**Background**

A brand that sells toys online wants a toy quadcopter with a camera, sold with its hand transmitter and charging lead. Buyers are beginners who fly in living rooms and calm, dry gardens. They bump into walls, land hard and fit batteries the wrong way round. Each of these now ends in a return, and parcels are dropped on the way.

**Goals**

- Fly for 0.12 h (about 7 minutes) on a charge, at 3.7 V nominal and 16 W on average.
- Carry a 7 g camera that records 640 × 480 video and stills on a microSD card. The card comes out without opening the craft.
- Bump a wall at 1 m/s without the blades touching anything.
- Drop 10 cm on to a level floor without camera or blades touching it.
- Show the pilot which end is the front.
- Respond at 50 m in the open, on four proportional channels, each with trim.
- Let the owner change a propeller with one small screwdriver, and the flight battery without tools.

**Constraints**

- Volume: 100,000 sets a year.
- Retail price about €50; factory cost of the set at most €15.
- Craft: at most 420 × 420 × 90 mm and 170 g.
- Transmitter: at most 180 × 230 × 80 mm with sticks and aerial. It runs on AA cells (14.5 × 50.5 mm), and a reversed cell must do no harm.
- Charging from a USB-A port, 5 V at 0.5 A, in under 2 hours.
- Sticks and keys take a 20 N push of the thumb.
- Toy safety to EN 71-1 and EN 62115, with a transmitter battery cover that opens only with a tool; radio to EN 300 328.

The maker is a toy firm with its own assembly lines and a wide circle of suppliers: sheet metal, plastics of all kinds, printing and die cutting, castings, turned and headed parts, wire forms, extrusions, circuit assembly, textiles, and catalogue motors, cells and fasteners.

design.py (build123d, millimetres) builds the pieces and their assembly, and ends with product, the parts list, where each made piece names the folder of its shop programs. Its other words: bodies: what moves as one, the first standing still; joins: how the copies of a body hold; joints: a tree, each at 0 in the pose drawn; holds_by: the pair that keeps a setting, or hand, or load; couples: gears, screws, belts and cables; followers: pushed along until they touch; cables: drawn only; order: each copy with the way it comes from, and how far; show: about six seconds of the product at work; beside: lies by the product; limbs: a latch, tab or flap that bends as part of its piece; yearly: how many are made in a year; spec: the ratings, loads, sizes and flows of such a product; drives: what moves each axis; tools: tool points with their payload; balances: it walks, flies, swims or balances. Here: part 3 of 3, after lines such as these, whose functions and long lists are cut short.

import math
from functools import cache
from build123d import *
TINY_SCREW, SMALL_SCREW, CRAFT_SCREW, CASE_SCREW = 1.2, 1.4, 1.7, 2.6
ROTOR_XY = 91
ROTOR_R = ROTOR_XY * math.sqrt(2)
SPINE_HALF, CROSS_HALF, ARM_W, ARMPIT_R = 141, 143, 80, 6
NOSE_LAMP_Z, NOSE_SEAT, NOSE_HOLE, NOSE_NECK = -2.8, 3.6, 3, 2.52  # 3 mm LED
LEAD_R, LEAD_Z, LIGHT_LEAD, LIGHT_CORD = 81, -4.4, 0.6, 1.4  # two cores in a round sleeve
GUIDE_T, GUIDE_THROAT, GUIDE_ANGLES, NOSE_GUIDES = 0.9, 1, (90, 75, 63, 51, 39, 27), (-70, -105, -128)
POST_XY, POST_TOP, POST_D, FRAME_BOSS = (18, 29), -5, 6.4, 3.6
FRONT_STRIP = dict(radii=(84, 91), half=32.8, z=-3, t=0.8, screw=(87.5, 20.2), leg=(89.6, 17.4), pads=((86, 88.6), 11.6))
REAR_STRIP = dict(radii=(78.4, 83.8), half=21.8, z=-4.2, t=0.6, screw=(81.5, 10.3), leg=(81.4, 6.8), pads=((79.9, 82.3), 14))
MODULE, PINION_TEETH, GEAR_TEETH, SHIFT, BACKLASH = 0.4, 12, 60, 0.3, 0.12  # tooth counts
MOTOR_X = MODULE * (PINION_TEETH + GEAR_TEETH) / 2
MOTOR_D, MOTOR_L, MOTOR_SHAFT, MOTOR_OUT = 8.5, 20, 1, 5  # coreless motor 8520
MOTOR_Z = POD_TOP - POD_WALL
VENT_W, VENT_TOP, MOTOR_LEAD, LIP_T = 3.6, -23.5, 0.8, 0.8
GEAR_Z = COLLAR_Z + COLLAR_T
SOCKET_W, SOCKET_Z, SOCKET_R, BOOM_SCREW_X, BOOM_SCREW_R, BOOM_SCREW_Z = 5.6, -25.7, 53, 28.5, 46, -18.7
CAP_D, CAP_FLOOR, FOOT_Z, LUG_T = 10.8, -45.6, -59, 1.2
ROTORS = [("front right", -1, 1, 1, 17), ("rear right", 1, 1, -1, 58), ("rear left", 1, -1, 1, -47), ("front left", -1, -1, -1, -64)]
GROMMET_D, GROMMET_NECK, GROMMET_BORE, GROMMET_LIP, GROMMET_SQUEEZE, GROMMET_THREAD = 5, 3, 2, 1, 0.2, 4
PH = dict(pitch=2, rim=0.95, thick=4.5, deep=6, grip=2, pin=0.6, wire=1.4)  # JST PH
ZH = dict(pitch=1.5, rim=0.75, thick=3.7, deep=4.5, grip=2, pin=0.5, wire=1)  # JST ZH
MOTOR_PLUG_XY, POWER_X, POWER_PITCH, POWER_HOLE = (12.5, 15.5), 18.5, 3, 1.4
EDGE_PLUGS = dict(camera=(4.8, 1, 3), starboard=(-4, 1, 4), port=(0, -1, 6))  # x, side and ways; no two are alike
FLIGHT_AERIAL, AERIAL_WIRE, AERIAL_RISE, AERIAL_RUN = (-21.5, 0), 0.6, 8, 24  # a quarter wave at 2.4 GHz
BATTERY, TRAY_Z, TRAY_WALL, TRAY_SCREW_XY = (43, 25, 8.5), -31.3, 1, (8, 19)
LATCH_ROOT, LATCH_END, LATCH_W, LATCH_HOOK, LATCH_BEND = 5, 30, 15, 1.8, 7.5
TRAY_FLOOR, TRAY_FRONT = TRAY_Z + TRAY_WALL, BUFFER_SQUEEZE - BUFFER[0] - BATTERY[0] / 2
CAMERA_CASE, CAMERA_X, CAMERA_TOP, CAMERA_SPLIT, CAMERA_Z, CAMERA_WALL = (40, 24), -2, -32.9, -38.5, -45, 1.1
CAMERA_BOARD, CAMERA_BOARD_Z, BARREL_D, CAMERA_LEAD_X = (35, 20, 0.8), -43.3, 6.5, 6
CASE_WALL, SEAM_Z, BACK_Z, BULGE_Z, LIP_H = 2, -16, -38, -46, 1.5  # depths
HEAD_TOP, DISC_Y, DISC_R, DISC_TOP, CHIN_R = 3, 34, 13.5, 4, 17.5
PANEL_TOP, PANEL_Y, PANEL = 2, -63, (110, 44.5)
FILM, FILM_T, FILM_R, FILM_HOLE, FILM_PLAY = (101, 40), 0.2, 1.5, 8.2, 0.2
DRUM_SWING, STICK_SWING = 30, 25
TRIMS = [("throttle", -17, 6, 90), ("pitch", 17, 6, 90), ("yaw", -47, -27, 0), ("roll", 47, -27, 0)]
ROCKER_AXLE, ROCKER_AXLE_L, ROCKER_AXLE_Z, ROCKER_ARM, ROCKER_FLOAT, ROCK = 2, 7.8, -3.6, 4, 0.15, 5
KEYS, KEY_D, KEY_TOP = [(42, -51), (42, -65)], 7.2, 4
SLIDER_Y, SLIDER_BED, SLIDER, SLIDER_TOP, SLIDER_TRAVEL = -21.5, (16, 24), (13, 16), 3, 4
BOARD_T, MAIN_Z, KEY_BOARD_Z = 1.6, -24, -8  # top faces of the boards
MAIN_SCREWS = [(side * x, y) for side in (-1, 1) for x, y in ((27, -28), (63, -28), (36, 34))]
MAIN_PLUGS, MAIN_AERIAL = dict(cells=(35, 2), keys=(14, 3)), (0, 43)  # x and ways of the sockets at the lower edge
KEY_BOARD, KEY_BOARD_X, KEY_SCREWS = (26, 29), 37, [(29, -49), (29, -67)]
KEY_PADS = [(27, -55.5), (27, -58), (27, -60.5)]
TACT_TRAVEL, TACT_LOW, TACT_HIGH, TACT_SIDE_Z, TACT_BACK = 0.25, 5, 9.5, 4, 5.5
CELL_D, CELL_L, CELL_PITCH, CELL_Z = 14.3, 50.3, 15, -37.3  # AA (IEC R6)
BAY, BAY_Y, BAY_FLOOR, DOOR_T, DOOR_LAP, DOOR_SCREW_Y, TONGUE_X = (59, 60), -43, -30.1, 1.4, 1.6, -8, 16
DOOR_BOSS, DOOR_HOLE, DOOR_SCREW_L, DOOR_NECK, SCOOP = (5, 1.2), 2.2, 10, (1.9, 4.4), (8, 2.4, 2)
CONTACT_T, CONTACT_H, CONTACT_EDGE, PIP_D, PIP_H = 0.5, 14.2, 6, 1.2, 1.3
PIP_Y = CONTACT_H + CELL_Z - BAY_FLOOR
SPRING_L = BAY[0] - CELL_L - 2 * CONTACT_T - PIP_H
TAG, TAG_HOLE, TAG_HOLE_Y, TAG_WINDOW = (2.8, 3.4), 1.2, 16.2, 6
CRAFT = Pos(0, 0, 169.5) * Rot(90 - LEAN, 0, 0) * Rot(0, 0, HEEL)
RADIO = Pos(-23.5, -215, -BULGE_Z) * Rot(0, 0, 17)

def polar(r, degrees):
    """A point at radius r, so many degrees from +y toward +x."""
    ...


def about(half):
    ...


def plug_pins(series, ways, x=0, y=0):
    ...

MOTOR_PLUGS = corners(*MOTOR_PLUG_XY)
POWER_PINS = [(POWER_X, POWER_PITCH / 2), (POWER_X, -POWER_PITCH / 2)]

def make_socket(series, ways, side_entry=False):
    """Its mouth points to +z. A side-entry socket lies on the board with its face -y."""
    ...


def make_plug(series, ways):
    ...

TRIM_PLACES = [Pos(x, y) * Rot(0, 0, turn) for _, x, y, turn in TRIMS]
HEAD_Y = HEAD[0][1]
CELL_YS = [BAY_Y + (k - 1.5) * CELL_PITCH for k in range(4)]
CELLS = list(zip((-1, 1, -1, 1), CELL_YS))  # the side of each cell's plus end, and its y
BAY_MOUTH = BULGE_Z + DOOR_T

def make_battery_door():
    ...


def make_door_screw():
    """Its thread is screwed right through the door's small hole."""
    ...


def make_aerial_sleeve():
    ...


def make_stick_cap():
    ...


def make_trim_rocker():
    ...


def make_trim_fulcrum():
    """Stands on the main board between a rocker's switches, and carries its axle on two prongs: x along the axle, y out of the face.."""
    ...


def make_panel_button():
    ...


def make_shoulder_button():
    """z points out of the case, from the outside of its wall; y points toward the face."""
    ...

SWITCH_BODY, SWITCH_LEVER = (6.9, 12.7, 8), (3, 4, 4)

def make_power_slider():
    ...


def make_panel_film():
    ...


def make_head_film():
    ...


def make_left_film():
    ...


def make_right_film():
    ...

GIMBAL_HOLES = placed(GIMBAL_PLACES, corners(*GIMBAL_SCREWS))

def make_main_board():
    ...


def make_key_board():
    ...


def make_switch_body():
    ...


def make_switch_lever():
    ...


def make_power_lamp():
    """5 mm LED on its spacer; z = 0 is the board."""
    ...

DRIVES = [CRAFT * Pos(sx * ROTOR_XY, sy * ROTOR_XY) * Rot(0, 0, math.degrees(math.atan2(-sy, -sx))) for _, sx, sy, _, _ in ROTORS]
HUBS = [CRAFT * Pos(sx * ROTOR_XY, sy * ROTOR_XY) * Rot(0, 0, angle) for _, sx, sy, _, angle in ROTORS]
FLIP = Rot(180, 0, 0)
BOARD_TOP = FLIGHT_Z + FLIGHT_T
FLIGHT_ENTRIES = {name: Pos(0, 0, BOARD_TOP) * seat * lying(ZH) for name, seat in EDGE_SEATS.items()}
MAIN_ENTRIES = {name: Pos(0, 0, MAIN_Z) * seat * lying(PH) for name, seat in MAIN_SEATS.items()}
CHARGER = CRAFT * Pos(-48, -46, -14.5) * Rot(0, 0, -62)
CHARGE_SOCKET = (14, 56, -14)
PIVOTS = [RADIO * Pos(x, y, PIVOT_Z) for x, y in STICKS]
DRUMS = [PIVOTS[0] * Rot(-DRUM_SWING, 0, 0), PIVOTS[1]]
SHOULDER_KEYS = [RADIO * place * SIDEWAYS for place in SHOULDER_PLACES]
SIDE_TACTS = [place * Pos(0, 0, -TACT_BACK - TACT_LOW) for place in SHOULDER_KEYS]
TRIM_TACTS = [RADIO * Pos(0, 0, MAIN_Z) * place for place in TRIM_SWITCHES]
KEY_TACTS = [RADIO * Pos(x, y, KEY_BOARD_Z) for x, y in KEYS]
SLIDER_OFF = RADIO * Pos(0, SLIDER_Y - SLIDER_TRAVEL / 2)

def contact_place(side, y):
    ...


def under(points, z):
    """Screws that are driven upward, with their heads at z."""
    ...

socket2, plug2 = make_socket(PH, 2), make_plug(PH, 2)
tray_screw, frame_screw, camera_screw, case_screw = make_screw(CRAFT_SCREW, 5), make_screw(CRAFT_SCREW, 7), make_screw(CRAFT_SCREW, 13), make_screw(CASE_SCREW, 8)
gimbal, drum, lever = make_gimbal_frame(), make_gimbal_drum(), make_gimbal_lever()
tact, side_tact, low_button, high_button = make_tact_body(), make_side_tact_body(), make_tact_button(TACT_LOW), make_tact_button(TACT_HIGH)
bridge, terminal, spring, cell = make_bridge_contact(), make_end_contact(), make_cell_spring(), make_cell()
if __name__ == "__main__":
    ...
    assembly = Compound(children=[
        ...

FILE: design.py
        RADIO * Pos(0, HEAD_Y, SEAM_Z) * Rot(-90, 0, 0) * make_aerial_sleeve(),  # Aerial sleeve-1
        RADIO * make_battery_door(),  # Battery door-1
        RADIO * Pos(0, DOOR_SCREW_Y, BULGE_Z + 0.1) * FLIP * make_door_screw(),  # Door screw-1
        *[contact_place(side, BAY_Y + k * CELL_PITCH) * bridge for side, k in ((-1, -1), (1, 0), (-1, 1))],  # Bridge contact
        *[contact_place(1, y) * terminal for y in (CELL_YS[0], CELL_YS[3])],  # End contact
        *[contact_place(-plus, y) * Pos(0, PIP_Y, CONTACT_T) * spring for plus, y in CELLS],  # Cell spring
        *[contact_place(-plus, y) * Pos(0, PIP_Y, CONTACT_T + SPRING_L) * cell for plus, y in CELLS],  # Cell
        RADIO * Pos(0, 0, MAIN_Z - BOARD_T) * make_main_board(),  # Main board-1
        *[RADIO * place * case_screw for place in under(MAIN_SCREWS, MAIN_Z - BOARD_T)],  # Main board screw
        RADIO * MAIN_ENTRIES["cells"] * make_socket(PH, 2, True),  # Cell socket-1
        RADIO * MAIN_ENTRIES["cells"] * plug2,  # Cell plug-1
        RADIO * MAIN_ENTRIES["keys"] * make_socket(PH, 3, True),  # Key socket-1
        RADIO * MAIN_ENTRIES["keys"] * make_plug(PH, 3),  # Key plug-1
        RADIO * Pos(0, 0, KEY_BOARD_Z - BOARD_T) * make_key_board(),  # Key board-1
        *[RADIO * place * case_screw for place in under(KEY_SCREWS, KEY_BOARD_Z - BOARD_T)],  # Key board screw
        PIVOTS[0] * Rot(0, 0, 180) * gimbal,  # Throttle gimbal frame-1
        DRUMS[0] * drum,  # Throttle gimbal drum-1
        DRUMS[0] * lever,  # Throttle gimbal lever-1
        PIVOTS[1] * gimbal,  # Steering gimbal frame-1
        DRUMS[1] * drum,  # Steering gimbal drum-1
        DRUMS[1] * lever,  # Steering gimbal lever-1
        *[RADIO * place * frame_screw for place in under(GIMBAL_HOLES, MAIN_Z - BOARD_T)],  # Gimbal screw
        *[place * make_stick_cap() for place in DRUMS],  # Stick cap
        *[RADIO * place * make_trim_rocker() for place in TRIM_PLACES],  # Trim rocker
        *[RADIO * place * Plane.YZ.location * make_trim_fulcrum() for place in TRIM_PLACES],  # Trim fulcrum
        *[place * tact for place in TRIM_TACTS],  # Trim switch body
        *[place * high_button for place in TRIM_TACTS],  # Trim switch plunger
        *[RADIO * Pos(x, y) * make_panel_button() for x, y in KEYS],  # Panel button
        *[place * tact for place in KEY_TACTS],  # Panel switch body
        *[place * low_button for place in KEY_TACTS],  # Panel switch plunger
        *[place * make_shoulder_button() for place in SHOULDER_KEYS],  # Shoulder button
        *[place * side_tact for place in SIDE_TACTS],  # Shoulder switch body
        *[place * low_button for place in SIDE_TACTS],  # Shoulder switch plunger
        RADIO * Pos(0, SLIDER_Y, MAIN_Z) * make_switch_body(),  # Power switch body-1
        SLIDER_OFF * Pos(0, 0, MAIN_Z) * make_switch_lever(),  # Power switch lever-1
        SLIDER_OFF * make_power_slider(),  # Power slider-1
        RADIO * Pos(0, DISC_Y, MAIN_Z) * make_power_lamp(),  # Power lamp-1
        RADIO * Pos(0, 0, PANEL_TOP - FILM_T) * make_panel_film(),  # Panel film-1
        RADIO * Pos(0, 0, HEAD_TOP - FILM_T) * make_head_film(),  # Head film-1
        RADIO * Pos(0, 0, -FILM_T) * make_left_film(),  # Left shoulder film-1
        RADIO * Pos(0, 0, -FILM_T) * make_right_film(),  # Right shoulder film-1
    ])


# ======================================================================== product
def at(place, x=0, y=0, z=0):
    return [round(v, 4) for v in (place * Pos(x, y, z)).position]


def way(place, x=0, y=0, z=0):
    return [round(v, 6) for v in ((place * Pos(x, y, z)).position - place.position).normalized()]


def copies(name, count):
    return [f"{name}-{k + 1}" for k in range(count)]


def moulded(folder, material, finish="black plastic", **more):
    return {"folder": folder, "material": material, "finish": finish, **more}


def bought(name, material, finish, grams, **more):
    return {"bought": name, "material": material, "finish": finish, "grams": grams, **more}


def put(names, place, towards, travel, **more):
    return {"put": [names] if isinstance(names, str) else names, "from": way(place, *towards), "travel": travel, **more}


def path(name, place, *moves):
    return {"put": [name], "path": [[Vector(*move).length * v for v in way(place, *move)] for move in moves]}


def lead(d, colour, place, points):
    """A wire along straight runs between the points, bent round at each of them."""
    points, through = [Vector(*p) for p in points], []
    spot = lambda p, heading: ["frame", at(place, *p), way(place, *heading)]
    for k, (a, b) in enumerate(zip(points, points[1:])):
        run, heading = (b - a).length, (b - a).normalized()
        first, last = k == 0, k == len(points) - 2
        bend = min(6 * d, run if first != last else run / 2)
        start, end = a if first else a + heading * bend, b if last else b - heading * bend
        through += [spot(start, heading)] + ([spot(end, heading)] if (end - start).length > 0.5 else [])
    return {"d": d, "finish": colour + " plastic", "through": through}


UP, DOWN = (0, 0, 1), (0, 0, -1)
PLUG_Z = BOARD_TOP + PH["deep"] + PH["grip"] - 1
OVER_Z = PLUG_Z + 5.5
PROPELLERS = ["Red propeller A-1", "Black propeller B-1", "Black propeller A-1", "Red propeller B-1"]
# The gears reverse the turn: clockwise motors drive the anticlockwise propellers A, and the reverse motors the propellers B.
CANS, ARMATURES = ([f"{kind} {part}-{n}" for n in (1, 2) for kind in ("Motor", "Reverse motor")] for part in ("can", "shaft"))
MOTOR_COLOURS = {1: ("red", "blue"), -1: ("white", "black")}  # plus and minus, by the rotor's hand


def entry(place, series, ways, k, run):
    """The run of a wire out of way k of a side-entry plug."""
    x, top = -plug_pins(series, ways)[k][0], series["deep"] + series["grip"]
    return [tuple((place * Pos(x, 0, z)).position) for z in (top - 1, top + run)]


def motor_leads(k):
    """Out of the cap, under the boom between the lips of both sockets, and up beside the chassis. Plus goes to way 1 of every plug."""
    _, sx, sy, hand, _ = ROTORS[k]
    inside = lambda x, y, z: tuple((CRAFT.inverse() * DRIVES[k] * Pos(x, y, z)).position)
    rear, rise, low = MOTOR_Z - MOTOR_L + 0.4, MOTOR_X + 7.6, SOCKET_Z - 0.6
    leads = []
    for side, (px, py), colour in zip((1, -1), plug_pins(PH, 2, *MOTOR_PLUGS[k]), MOTOR_COLOURS[hand]):
        y, up, over = -0.38 * side, (sx * 32 - 0.45 * side * sy, sy * 21), OVER_Z - 0.5 * side * sx
        run = [(MOTOR_X, y, rear), (MOTOR_X, y, rear - 3.8), (rise, y, rear - 3.8), (rise, y, low), (ROTOR_R - SOCKET_R + 10, y, low)]
        leads.append(lead(MOTOR_LEAD, colour, CRAFT, [*(inside(*p) for p in run), (*up, low), (*up, over), (px, py, over), (px, py, PLUG_Z)]))
    return leads


def light_leads():
    leads = []
    for _, sx, sy, _, _ in ROTORS:
        strip, plug = FRONT_STRIP if sx < 0 else REAR_STRIP, "starboard" if sy > 0 else "port"
        (radii, angle), back, first = strip["pads"], strip["z"] - strip["t"], 0 if sx * sy < 0 else 2
        for k, (r, pad_r, colour) in enumerate(zip((LEAD_R - LIGHT_LEAD / 2, LEAD_R + LIGHT_LEAD / 2), radii, ("red", "black")), first):
            ring = lambda radius, a, z: (sx * (ROTOR_XY - polar(radius, a)[0]), sy * (ROTOR_XY + polar(radius, a)[1]), z)
            out = [*entry(FLIGHT_ENTRIES[plug], ZH, EDGE_PLUGS[plug][2], k, 8), (sx * (ROTOR_XY - r) / 2, sy * 50, LEAD_Z)]
            along = [ring(r / math.cos(math.radians(lag)), a + lag, LEAD_Z) for a in GUIDE_ANGLES for lag in (2, -2)]
            leads.append(lead(LIGHT_LEAD, colour, CRAFT, [*out, *along, ring(pad_r, angle + 3, back - 0.5), ring(pad_r, angle, back - 0.3)]))
    for k, side, colour in ((4, -1, "white"), (5, 1, "black")):
        y, aside = side * LIGHT_LEAD / 2, POST_XY[1] - 4.5 - side * LIGHT_LEAD / 2
        round_board = [(-27 + y, -aside, LEAD_Z), (-29 + y, -8, LEAD_Z), (NOSE_GUIDES[0] + 12, y, LEAD_Z)]
        to_lamp = [(NOSE_GUIDES[-1] - 3, y, LEAD_Z), (5 - SPINE_HALF, side * 1.25, LEAD_Z), (5 - SPINE_HALF - NOSE_SEAT, side * 1.25, NOSE_LAMP_Z)]
        leads.append(lead(LIGHT_LEAD, colour, CRAFT, [*entry(FLIGHT_ENTRIES["port"], ZH, 6, k, 2.5 - y), *round_board, *to_lamp]))
    return leads


def camera_leads():
    board, z, leads = CAMERA_BOARD_Z + CAMERA_BOARD[2], CAMERA_SPLIT - 1.2, []
    for k, colour in enumerate(("red", "yellow", "black")):
        x, out = CAMERA_LEAD_X - 1 + k, entry(FLIGHT_ENTRIES["camera"], ZH, 3, k, 9)
        leads.append(lead(0.7, colour, CRAFT, [*out, (x, TRAY_SCREW_XY[1] + 6, z), (x, 8, z), (x, 8, board)]))
    return leads


def battery_leads():
    low, high = TRAY_FLOOR + BATTERY[2] / 2, BOARD_TOP + 2.2
    return [lead(1.6, colour, CRAFT, [(BATTERY[0] / 2, y, low), (38, y, low), (38, y, high), (POWER_X + 12, y, high)]) for (_, y), colour in zip(POWER_PINS, ("red", "black"))]


def charger_leads():
    course = [(-46, -50, -14.5), (-53, -36, -14.5), (-51, -22, -14), (-64, -24, -13), (-64, -50, -14), (-55, -50, -17), (-57, -35, -13), (-52.5, -28, -6),
              (-51, -24, 11), (-29, 13, 18), (-4, 35, 7), (24, 57, 5), (26, 56, -13), (CHARGE_SOCKET[0] + 1, *CHARGE_SOCKET[1:])]
    return [lead(1.2, "black", CRAFT, [(x - side, y + side, z) for x, y, z in course]) for side in about(0.45)]


def radio_leads():
    """The cell leads are 130 mm long, so that the shells lie side by side with the plug in; shut, the slack lies in a loop beside the bay."""
    tag, leads = BAY_FLOOR + TAG_HOLE_Y - CONTACT_H, []
    for k, (y, colour) in enumerate(((CELL_YS[-1], "red"), (CELL_YS[0], "black"))):
        loop = [(BAY[0] / 2 + 7, y, tag - 1), (41 + k, -48, -32 + k), (43 + k, -79 + k, -30), (57 - k, -77 + k, -22), (55 - k, -46 - k, -21)]
        leads.append(lead(1, colour, RADIO, [(BAY[0] / 2 - CONTACT_T / 2, y, tag), *loop, *entry(MAIN_ENTRIES["cells"], PH, 2, k, 9 + k)[::-1]]))
    for k, ((x, y), colour) in enumerate(zip(KEY_PADS, ("red", "yellow", "black"))):
        out = entry(MAIN_ENTRIES["keys"], PH, 3, k, 8)
        leads.append(lead(0.9, colour, RADIO, [*out, (out[0][0], y, -17), (x, y, -17), (x, y, KEY_BOARD_Z - BOARD_T)]))
    x, y = MAIN_AERIAL
    return [*leads, lead(1, "grey", RADIO, [(x, y, MAIN_Z), (x, y, SEAM_Z), (x, y + AERIAL_RUN - 1, SEAM_Z)])]


def drive_steps(k):
    n, d = k + 1, DRIVES[k]
    return [{"group": f"motor {n}", "steps": [{"put": [CANS[k], ARMATURES[k]]}, put(f"Pinion-{n}", d, UP, 8)]},
            {"group": f"spindle {n}", "steps": [{"put": [f"Rotor shaft-{n}"]}, put(f"Main gear-{n}", d, UP, 22)]},
            {"group": f"arm {n}", "steps": [
                {"put": [f"Pod-{n}"]}, put(f"Upper bush-{n}", d, UP, 6), put(f"Lower bush-{n}", d, DOWN, 6), put(f"@motor {n}", d, DOWN, 22),
                put(f"Motor cap-{n}", d, DOWN, 10), put(f"Cap screw-{n}", d, DOWN, 8), put(f"@spindle {n}", d, UP, 22), put(f"Shaft clip-{n}", d, (-1, 0, 0), 6),
                put(f"Boom-{n}", d, (1, 0, 0), 16), put(f"Boom screw-{n}", d, UP, 6)]},
            put(f"@arm {n}", d, (-1, 0, 0), 16), put(f"Socket screw-{n}", d, UP, 6)]


MOTOR = "coreless motor 8.5 x 20, shaft 1, 3.7 V, 53000 rpm, 0.48 ohm, knurled shaft end, "
CLOCKWISE, ANTICLOCKWISE = MOTOR + "clockwise (CW), red and blue leads", MOTOR + "anticlockwise (CCW), white and black leads"
THROTTLE = "RC stick gimbal, four screw holes, two 5k potentiometers, friction brake on the drum, centring spring on the lever"
STEERING = "RC stick gimbal, four screw holes, two 5k potentiometers, centring springs on both axes"
TRIM_TACT, KEY_TACT = "tactile switch 6 x 6 x 9.5, surface mount, 1.6 N", "tactile switch 6 x 6 x 5, surface mount, 1.6 N"
SIDE_TACT, SLIDE_SWITCH = "tactile switch 6 x 6 x 5, right angle, through-hole, 2.6 N", "slide switch SS12D10, two positions 4 mm apart, 3 A"
USB_CHARGER = "USB-A charging lead for one lithium cell, 5 V in, 4.2 V 0.5 A out"
EDGE_WAYS, MAIN_WAYS = (("Three-way", 3), ("Four-way", 4), ("Six-way", 6)), (("Cell", 2), ("Key", 3))
SPRING_SEATS = ["End contact-1", "Bridge contact-1", "Bridge contact-2", "Bridge contact-3"]
FOUR = range(1, 5)

product = {
    "name": "Four-ring toy quadcopter with camera and transmitter",
    "yearly": 100000,
    "pieces": {
        "Ring frame": moulded("ring_frame", "PP"),
        "Front lens": moulded("front_lens", "PS", "#dde3ea plastic"),
        "Rear lens": moulded("rear_lens", "PS", "#dde3ea plastic"),
        "Front light strip": {"folder": "front_light_strip", "material": "FR4", "finish": "white plastic"},
        "Rear light strip": {"folder": "rear_light_strip", "material": "FR4", "finish": "white plastic"},
        "Nose lamp": {"bought": "LED 3", "finish": "clear"},
        "Chassis": moulded("chassis", "ABS"),
        "Boom": bought("pultruded carbon fibre tube 3 x 3, bore 2, cut to length and cross-drilled 1.3", "carbon fibre", "#26282a plastic", 0.55),
        "Pod": moulded("pod", "PA6"),
        "Motor cap": moulded("motor_cap", "PP"),
        "Motor can": bought(CLOCKWISE, "steel, nickel plated", "nickel", 5.47),
        "Motor shaft": bought(CLOCKWISE, "stainless steel", "steel", 0.18),
        "Reverse motor can": bought(ANTICLOCKWISE, "steel, nickel plated", "nickel", 5.47),
        "Reverse motor shaft": bought(ANTICLOCKWISE, "stainless steel", "steel", 0.18),
        "Pinion": moulded("pinion", "acetal (POM)", "white plastic"),
        "Main gear": moulded("main_gear", "PA6"),
        "Rotor shaft": {"folder": "rotor_shaft", "material": "stainless steel 304", "finish": "steel"},
        **dict.fromkeys(("Upper bush", "Lower bush"), bought("sintered bronze bush 2 x 4 x 2", "sintered bronze", "bronze", 0.12)),
        "Shaft clip": {"bought": "DIN6799 1.5"},
        "Red propeller A": moulded("propeller_a", "PP", "#d5281c plastic"),
        "Black propeller A": moulded("propeller_a", "PP"),
        "Red propeller B": moulded("propeller_b", "PP", "#d5281c plastic"),
        "Black propeller B": moulded("propeller_b", "PP"),
        "Flight board": {"folder": "flight_board", "material": "FR4", "finish": "green plastic"},
        "Aerial wire": bought("tinned copper wire 0.6 mm, cut to 33 mm", "copper", "tin", 0.08),
        "Grommet": bought("damping grommet for flight boards, 3 mm hole, 0.8 mm board", "silicone", "black rubber", 0.05),
        "Motor socket": bought("JST PH socket B2B-PH-K, 2 ways, 2 A", "pa6", "white plastic", 0.12),
        "Motor plug": bought("JST PH plug PHR-2, 2 ways, 2 A", "pa6", "white plastic", 0.1),
        **{f"{name} socket": bought(f"JST ZH socket S{ways}B-ZR, side entry, {ways} ways, 1 A", "pa6", "white plastic", 0.04 * ways) for name, ways in EDGE_WAYS},
        **{f"{name} plug": bought(f"JST ZH plug ZHR-{ways}, {ways} ways, 1 A", "pa6", "white plastic", 0.03 * ways) for name, ways in EDGE_WAYS},
        "Power socket": bought("BT2.0 battery socket, right angle, 2 ways, 9 A", "pa6", "white plastic", 0.35),
        "Power plug": bought("BT2.0 battery plug, 2 ways, 9 A", "pa6", "white plastic", 0.35),
        "Battery tray": moulded("battery_tray", "ABS"),
        "Battery": bought("lithium polymer pouch cell 852540, 3.7 V, 600 mAh, 25 C, with protection board and thermistor", "foil pouch, lithium polymer", "silver foil", 17),
        "Battery foam": bought("self-adhesive foam pad 16 x 6 x 3", "foam", "black foam", 0.03),
        "Camera case top": moulded("camera_top", "ABS"),
        "Camera case bottom": moulded("camera_bottom", "ABS"),
        "Camera module": bought("camera recorder module 640 x 480, 3.7 V 0.4 W, microSD socket, trigger input", "circuit board", "#1d2b22 plastic", 2.6),
        "Camera foam": bought("self-adhesive foam pad 8 x 8 x 3", "foam", "black foam", 0.02),
        "Memory card": bought("microSD card, 2 GB", "epoxy", "black plastic", 0.25),
        "Charger grip": bought(USB_CHARGER, "pvc", "black plastic", 6),
        "Charger USB shell": bought(USB_CHARGER, "stainless steel 304", "nickel", 1.3),
        "Charger socket": bought("BT2.0 battery socket, in line, 2 ways", "pa6", "white plastic", 0.35),
        "Propeller screw": {"bought": "TAPPING 1.2x5.5"},
        **dict.fromkeys(("Boom screw", "Socket screw"), {"bought": "TAPPING 1.2x7"}),
        **dict.fromkeys(("Front strip screw", "Rear strip screw"), {"bought": "TAPPING 1.4x4"}),
        "Cap screw": {"bought": "TAPPING 1.4x5"},
        "Tray screw": {"bought": "TAPPING 1.7x5"},
        **dict.fromkeys(("Frame screw", "Gimbal screw"), {"bought": "TAPPING 1.7x7"}),
        "Flight board screw": bought("thread-forming shoulder screw 1.4 x 4, shoulder 2 x 2.4", "steel", "zinc steel", 0.17, threads=[{"male": True, "d": SMALL_SCREW, "pitch": -0.6, "from": [0, 0, 0], "to": [0, 0, -GROMMET_THREAD]}]),
        "Camera screw": {"bought": "TAPPING 1.7x13"},
        "Front shell": moulded("front_shell", "ABS"),
        "Rear shell": moulded("rear_shell", "ABS"),
        "Aerial sleeve": moulded("aerial_sleeve", "ABS"),
        "Battery door": moulded("battery_door", "ABS"),
        "Bridge contact": {"folder": "bridge_contact", "material": "steel DC01", "finish": "nickel"},

        "End contact": {"folder": "end_contact", "material": "steel DC01", "finish": "nickel"},
        "Cell spring": {"folder": "cell_spring", "material": "spring steel", "finish": "nickel"},
        "Cell": {"bought": "CELL AA", "grams": 23},
        **{f"{name} socket": bought(f"JST PH socket S{ways}B-PH-K, side entry, {ways} ways, 2 A", "pa6", "white plastic", 0.07 * ways) for name, ways in MAIN_WAYS},
        **{f"{name} plug": bought(f"JST PH plug PHR-{ways}, {ways} ways, 2 A", "pa6", "white plastic", 0.05 * ways) for name, ways in MAIN_WAYS},
        "Main board": {"folder": "main_board", "material": "FR4", "finish": "green plastic"},
        "Key board": {"folder": "key_board", "material": "FR4", "finish": "green plastic"},
        **{f"{name} gimbal {part}": bought(unit, "pom", "black plastic", grams) for name, unit in (("Throttle", THROTTLE), ("Steering", STEERING)) for part, grams in (("frame", 9), ("drum", 4), ("lever", 0.8))},
        "Stick cap": moulded("stick_cap", "ABS"),
        "Trim rocker": moulded("trim_rocker", "ABS"),
        "Trim fulcrum": moulded("trim_fulcrum", "ABS"),
        "Panel button": moulded("panel_button", "ABS"),
        "Shoulder button": moulded("shoulder_button", "ABS"),
        "Power slider": moulded("power_slider", "ABS"),
        **{f"{name} switch {part}": bought(unit, material, finish, grams) for name, unit in (("Trim", TRIM_TACT), ("Panel", KEY_TACT), ("Shoulder", SIDE_TACT))
           for part, material, finish, grams in (("body", "pa6", "black plastic", 0.25), ("plunger", "pom", "grey plastic", 0.05))},
        "Power switch body": bought(SLIDE_SWITCH, "zinc steel", "zinc steel", 1.54),
        "Power switch lever": bought(SLIDE_SWITCH, "pom", "black plastic", 0.3),
        "Power lamp": bought("LED 5 mm red, 2 V 10 mA, on a 21 mm spacer", "epoxy", "#7a1f1a plastic", 0.6),
        "Panel film": {"folder": "panel_film", "material": "PET", "finish": "#3f7fd0 plastic"},
        "Head film": {"folder": "head_film", "material": "PET", "finish": "#4a4d52 plastic"},
        "Left shoulder film": {"folder": "left_film", "material": "PET", "finish": "#3f6fb8 plastic"},
        "Right shoulder film": {"folder": "right_film", "material": "PET", "finish": "#3f6fb8 plastic"},
        **dict.fromkeys(("Case screw", "Main board screw", "Key board screw"), {"bought": "TAPPING 2.6x8"}),
        "Door screw": bought("captive countersunk thread-forming screw 2.6 x 10, neck 1.9", "steel", "blackened steel", 0.33,
                             threads=[{"male": True, "d": CASE_SCREW, "pitch": -1.17, "from": [0, 0, -DOOR_NECK[1]], "to": [0, 0, -DOOR_SCREW_L]}]),
    },
    "bodies": {
        "frame": ["Chassis-1"],
        **{f"{ROTORS[n - 1][0]} rotor": [PROPELLERS[n - 1], f"Rotor shaft-{n}", f"Main gear-{n}", f"Shaft clip-{n}", f"Propeller screw-{n}"] for n in FOUR},
        **{f"{ROTORS[n - 1][0]} armature": [ARMATURES[n - 1], f"Pinion-{n}"] for n in FOUR},
        "left drum": ["Throttle gimbal drum-1"], "left stick": ["Throttle gimbal lever-1", "Stick cap-1"],
        "right drum": ["Steering gimbal drum-1"], "right stick": ["Steering gimbal lever-1", "Stick cap-2"],
        **{f"{TRIMS[n - 1][0]} rocker": [f"Trim rocker-{n}"] for n in FOUR},
        **{f"trim plunger {n}": [f"Trim switch plunger-{n}"] for n in range(1, 9)},
        # A button only lies on its plunger, and the slider's stem has play on its lever; each pair moves as one
        **{f"{name} button": [f"Panel button-{n}", f"Panel switch plunger-{n}"] for n, name in ((1, "photo"), (2, "video"))},
        **{f"{name} button": [f"Shoulder button-{n}", f"Shoulder switch plunger-{n}"] for n, name in ((1, "turbo"), (2, "flip"))},
        "slider": ["Power slider-1", "Power switch lever-1"],
    },
    "joins": [
        *[[f"{a}-{n}", f"{b}-{n}", "press"] for n in FOUR for a, b in (("Upper bush", "Pod"), ("Lower bush", "Pod"), ("Boom", "Pod"), ("Main gear", "Rotor shaft"), ("Motor plug", "Motor socket"))],
        *[[a, b, "press"] for n in FOUR for a, b in ((CANS[n - 1], f"Pod-{n}"), (f"Pinion-{n}", ARMATURES[n - 1]), (f"Boom-{n}", "Chassis-1"), (f"Trim fulcrum-{n}", "Front shell-1"))],
        *[[socket, "Flight board-1", "solder"] for socket in (*copies("Motor socket", 4), *(f"{name} socket-1" for name, _ in EDGE_WAYS), "Power socket-1", "Aerial wire-1")],
        *[[f"{name} plug-1", f"{name} socket-1", "press"] for name, _ in (*EDGE_WAYS, *MAIN_WAYS)],
        ["Power plug-1", "Power socket-1", "press"], ["Nose lamp-1", "Ring frame-1", "snap"], ["Memory card-1", "Camera module-1", "press"], ["Battery-1", "Battery tray-1", "snap"],
        *[[part, "Main board-1", "solder"] for part in ("Throttle gimbal frame-1", "Steering gimbal frame-1", "Power switch body-1", "Power lamp-1", "Cell socket-1", "Key socket-1", *copies("Trim switch body", 8), *copies("Shoulder switch body", 2))],
        *[[part, "Key board-1", "solder"] for part in copies("Panel switch body", 2)],
        ["Stick cap-1", "Throttle gimbal lever-1", "press"], ["Stick cap-2", "Steering gimbal lever-1", "press"],
        *[[contact, "Rear shell-1", "press"] for contact in (*copies("Bridge contact", 3), *copies("End contact", 2))],
        *[[spring, contact, "solder"] for spring, contact in zip(copies("Cell spring", 4), SPRING_SEATS)],
        # Films and foam are self-adhesive
        ["Camera foam-1", "Camera module-1", "glue"], ["Battery foam-1", "Battery tray-1", "glue"],
        *[[film, "Front shell-1", "glue"] for film in ("Panel film-1", "Head film-1", "Left shoulder film-1", "Right shoulder film-1")],
    ],
    "joints": [
        *[{"name": f"{name} rotor", "type": "hinge", "on": "frame", "moves": f"{name} rotor", "at": at(d, z=GEAR_Z), "axis": way(d, z=hand)} for (name, _, _, hand, _), d in zip(ROTORS, DRIVES)],
        *[{"name": f"{name} motor", "type": "hinge", "on": "frame", "moves": f"{name} armature", "at": at(d, MOTOR_X, 0, MOTOR_Z), "axis": way(d, z=hand)} for (name, _, _, hand, _), d in zip(ROTORS, DRIVES)],
        {"name": "throttle", "type": "hinge", "on": "frame", "moves": "left drum", "at": at(PIVOTS[0]), "axis": way(RADIO, x=-1), "range": [-2 * DRUM_SWING, 0], "holds_by": ["Throttle gimbal frame-1", "Throttle gimbal drum-1"]},
        # "hand": let go, sticks, rockers and buttons return by the springs inside the bought gimbals and switches
        {"name": "yaw", "type": "hinge", "on": "left drum", "moves": "left stick", "at": at(PIVOTS[0]), "axis": way(DRUMS[0], y=1), "range": about(STICK_SWING), "holds_by": "hand"},
        {"name": "pitch", "type": "hinge", "on": "frame", "moves": "right drum", "at": at(PIVOTS[1]), "axis": way(RADIO, x=-1), "range": about(DRUM_SWING), "holds_by": "hand"},
        {"name": "roll", "type": "hinge", "on": "right drum", "moves": "right stick", "at": at(PIVOTS[1]), "axis": way(DRUMS[1], y=1), "range": about(STICK_SWING), "holds_by": "hand"},
        *[{"name": f"{name} trim", "type": "hinge", "on": "frame", "moves": f"{name} rocker", "at": at(RADIO * place, z=ROCKER_AXLE_Z), "axis": way(RADIO * place, y=1), "range": about(ROCK), "holds_by": "hand"}
          for (name, *_), place in zip(TRIMS, TRIM_PLACES)],
        *[{"name": f"trim switch {k + 1}", "type": "slide", "on": "frame", "moves": f"trim plunger {k + 1}", "at": at(place, z=3), "axis": way(place, z=-1), "range": [0, TACT_TRAVEL]} for k, place in enumerate(TRIM_TACTS)],
        *[{"name": name, "type": "slide", "on": "frame", "moves": f"{name} button", "at": at(place, z=3), "axis": way(place, z=-1), "range": [0, TACT_TRAVEL], "holds_by": "hand"}
          for name, place in zip(("photo", "video", "turbo", "flip"), KEY_TACTS + SIDE_TACTS)],
        {"name": "power", "type": "slide", "on": "frame", "moves": "slider", "at": at(SLIDER_OFF, z=MAIN_Z + SWITCH_BODY[2]), "axis": way(RADIO, y=1), "range": [0, SLIDER_TRAVEL], "holds_by": ["Power switch body-1", "Power switch lever-1"]},
    ],
    "couples": [{"follows": f"{ROTORS[n - 1][0]} motor", "drive": f"{ROTORS[n - 1][0]} rotor", "ratio": -GEAR_TEETH / PINION_TEETH, "between": [f"Pinion-{n}", f"Main gear-{n}"]} for n in FOUR],
    "followers": [{"joint": f"trim switch {k + 1}", "between": [f"Trim switch plunger-{k + 1}", f"Trim rocker-{k // 2 + 1}"], "toward": -1} for k in range(8)],
    "limbs": [{"name": "cell latch", "of": "Battery tray-1", "box": [[LATCH_ROOT, -LATCH_W / 2 - 0.5, TRAY_Z - 0.5], [LATCH_END + 1, LATCH_W / 2 + 0.5, TRAY_FLOOR + LATCH_HOOK + 0.5]],
               "at": at(CRAFT, LATCH_ROOT, 0, TRAY_Z + TRAY_WALL / 2), "axis": way(CRAFT, y=1), "range": [0, LATCH_BEND]}],
    # A motor gives 0.67 mN m an ampere, through 5 : 1 at 93%. It is rated here at 1.5 A (1.1 W in the winding), and held to 2 A.
    # The craft weighs 152 g with its leads. A propeller lifts 38 g at 5130 rpm for 4.1 mN m and 1.3 A, which is hover. With 0.08 ohm in the cell and 0.1 ohm in each
    # motor's leads, switch and shunt, full throttle lifts 230 g on a full cell, 204 g at 3.7 V (5900 rpm) and 189 g at 3.5 V, where the lights blink for a landing.
    "drives": [{"joint": f"{ROTORS[n - 1][0]} rotor", "by": [CANS[n - 1], ARMATURES[n - 1]], "rated": 0.0046, "peak": 0.0062, "speed": 35400, "brake": False} for n in FOUR],
    "tools": [{"on": "Battery tray-1", "at": at(CRAFT, CAMERA_X, 0, CAMERA_SPLIT), "payload_kg": 0.007}],
    "balances": True,
    "beside": ["Front shell-1"],
    # Craft, cell rail: one lithium polymer cell, 3.7 V, 15 A at most; 4.4 A in hover, 8.4 A at the limit; through its protection board and the 9 A BT2.0 plug to the flight board.
    #   Four motors: low-side MOSFETs Q1 to Q4 with flyback diodes, sockets J2 to J5, two leads under each boom. Blocked, a motor would draw 6 A.
    #   Each MOSFET has a 10 milliohm shunt on an analogue input: the controller shortens the pulses to hold 2 A, as in a full climb on a fresh cell.
    #   A motor counts as blocked only while it draws those 2 A at a pulse width under 60%; after 0.3 s of that, all four stop.
    #   Four light strips and the nose lamp, 0.25 A: MOSFET Q5, sockets J7 (port and nose) and J8 (starboard), cords under the arms and along the rings.
    #   Camera, 0.11 A: socket J6, with plus, minus and a trigger line from the controller.
    # Craft, logic rail: regulator U4, 3.0 V, 30 mA, for controller U1, motion sensor U2 and radio U3 with its wire aerial.
    # There are no brakes, encoders or stop button: zero throttle, a blocked propeller or a lost signal stops the motors, and the plug isolates the cell.
    # Transmitter: four AA cells, 6 V, 50 mA, through socket J1, a diode against reversed cells, a resettable fuse, the slide switch and a 3.3 V regulator
    #   to controller, radio, potentiometers, lamp and buzzer; three wires lead from socket J2 to the key board.
    "cables": [
        *[wire for k in range(4) for wire in motor_leads(k)], *light_leads(), *camera_leads(), *battery_leads(), *radio_leads(), *charger_leads(),
    ],
    "order": [
        {"put": ["Chassis-1"]},
        *[step for k in range(4) for step in drive_steps(k)],
        {"group": "flight board", "steps": [
            {"put": ["Flight board-1"]}, put([*copies("Motor socket", 4), *(f"{name} socket-1" for name, _ in EDGE_WAYS), "Power socket-1", "Aerial wire-1"], CRAFT, UP, 6), put(copies("Grommet", 4), CRAFT, UP, 6)]},
        put("@flight board", CRAFT, UP, 20), put(copies("Flight board screw", 4), CRAFT, UP, 12), put(copies("Motor plug", 4), CRAFT, UP, 10),
        *[step for n in FOUR for step in (put(PROPELLERS[n - 1], CRAFT, UP, 14), put(f"Propeller screw-{n}", HUBS[n - 1], (0, 1, 0), 8))],
        {"group": "frame", "steps": [
            {"put": ["Ring frame-1"]}, put([*copies("Front lens", 2), *copies("Rear lens", 2)], CRAFT, DOWN, 14), put([*copies("Front light strip", 2), *copies("Rear light strip", 2)], CRAFT, DOWN, 10),
            put([*copies("Front strip screw", 4), *copies("Rear strip screw", 4)], CRAFT, DOWN, 10), put("Nose lamp-1", CRAFT, DOWN, 10)]},
        put("@frame", CRAFT, UP, 20), put(copies("Frame screw", 4), CRAFT, DOWN, 25), put("Four-way plug-1", CRAFT, (0, 1, 0), 6), put("Six-way plug-1", CRAFT, (0, -1, 0), 6),
        {"group": "tray", "steps": [{"put": ["Battery tray-1"]}, put("Battery foam-1", CRAFT, (1, 0, 1), 12)]},
        put("@tray", CRAFT, DOWN, 10), put(copies("Tray screw", 4), CRAFT, DOWN, 16),
        {"group": "camera", "steps": [{"put": ["Camera case bottom-1"]}, put("Camera module-1", CRAFT, UP, 12), put("Camera foam-1", CRAFT, UP, 10), put("Camera case top-1", CRAFT, UP, 12), put("Memory card-1", CRAFT, (1, 0, 0), 18)]},
        put("@camera", CRAFT, DOWN, 10), put(copies("Camera screw", 2), CRAFT, DOWN, 20), put("Three-way plug-1", CRAFT, (0, 1, 0), 6),
        put("Battery-1", CRAFT, (1, 0, 0), 55), put("Power plug-1", CRAFT, (1, 0, 0), 8),
        {"group": "main board", "steps": [
            {"put": ["Main board-1"]},
            *[put([f"{name} gimbal {part}-1" for part in ("frame", "drum", "lever")], RADIO, UP, 8) for name in ("Throttle", "Steering")], put(copies("Gimbal screw", 8), RADIO, DOWN, 10),
            *[put([f"{name} switch body-{n}", f"{name} switch plunger-{n}"], RADIO, UP, 8) for name, count in (("Trim", 8), ("Shoulder", 2)) for n in range(1, count + 1)],
            put(["Power switch body-1", "Power switch lever-1"], RADIO, UP, 8), put(["Power lamp-1", "Cell socket-1", "Key socket-1"], RADIO, UP, 8)]},
        {"group": "key board", "steps": [{"put": ["Key board-1"]}, *[put([f"Panel switch body-{n}", f"Panel switch plunger-{n}"], RADIO, UP, 8) for n in (1, 2)]]},
        *[{"group": f"contact {n}", "steps": [{"put": [SPRING_SEATS[n - 1]]}, put(f"Cell spring-{n}", RADIO, (plus, 0, 0), 5)]} for n, (plus, _) in zip(FOUR, CELLS)],
        {"group": "back", "steps": [{"put": ["Rear shell-1"]}, *[put(f"@contact {n}", RADIO, DOWN, 22) for n in FOUR], put("End contact-2", RADIO, DOWN, 22)]},
        {"group": "transmitter", "steps": [
            {"put": ["Front shell-1"]}, put([*copies("Trim rocker", 4), *copies("Panel button", 2), "Power slider-1"], RADIO, DOWN, 30), put(copies("Trim fulcrum", 4), RADIO, DOWN, 20),
            put("@key board", RADIO, DOWN, 25), put(copies("Key board screw", 2), RADIO, DOWN, 25),
            path("@main board", RADIO, (0, 0, -9), (0, -8, -13), (0, 0, -25)), put(copies("Main board screw", 6), RADIO, DOWN, 12), put(["Key plug-1", "Cell plug-1"], RADIO, (0, -1, 0), 8),
            put([*copies("Shoulder button", 2), "Aerial sleeve-1"], RADIO, DOWN, 20), put("@back", RADIO, DOWN, 25), put(copies("Case screw", 4), RADIO, DOWN, 32),
            put(copies("Cell", 4), RADIO, DOWN, 20),
            put("Battery door-1", RADIO, (0, 1, -0.6), 12, turn={"at": at(RADIO, 0, BAY_Y - BAY[1] / 2, BAY_MOUTH), "axis": way(RADIO, x=-1), "angle": 20}), put("Door screw-1", RADIO, DOWN, 12),
            put("Stick cap-1", DRUMS[0], UP, 20), put("Stick cap-2", DRUMS[1], UP, 20),
            put(["Panel film-1", "Head film-1", "Left shoulder film-1", "Right shoulder film-1"], RADIO, UP, 8)]},
        put("@transmitter", RADIO, (0, -1, 0.3), 60),
        put(["Charger grip-1", "Charger USB shell-1"], CHARGER, UP, 40), put("Charger socket-1", CRAFT, DOWN, 30),
    ],
    "show": [
        {"move": {"power": SLIDER_TRAVEL}, "seconds": 0.4}, {"light": True, "seconds": 0.3}, {"move": {"throttle": -2 * DRUM_SWING}, "seconds": 0.6},
        *[{"move": {**sticks, **{f"{name} rotor": 360 * turn for (name, *_), turn in zip(ROTORS, turns)}}, "seconds": seconds, "steady": True}
          for sticks, turns, seconds in (({"throttle": -15}, (2, 2, 2, 2), 1.2), ({"pitch": 25}, (4, 5, 5, 4), 0.9), ({"pitch": 0, "roll": 20}, (6, 7, 8, 7), 0.9),
                                         ({"roll": 0, "yaw": 20}, (9, 9, 11, 9), 0.9), ({"yaw": 0, "photo": TACT_TRAVEL}, (11, 11, 13, 11), 0.8))],
    ],
    "spec": {"grams": 458, "volts": 3.7, "watts": 16, "run_hours": 0.12, "loads": [
        *[{"on": propeller, "newtons": 0.57, "way": way(CRAFT, z=1), "at": at(hub)} for propeller, hub in zip(PROPELLERS, HUBS)],
        *[{"on": f"Motor cap-{n}", "newtons": 6.5, "way": way(CRAFT, z=1), "at": at(DRIVES[n - 1], MOTOR_X, 0, FOOT_Z)} for n in FOUR],
        {"joint": "pitch", "newtons": 20}, {"joint": "roll", "newtons": 20}]},
}
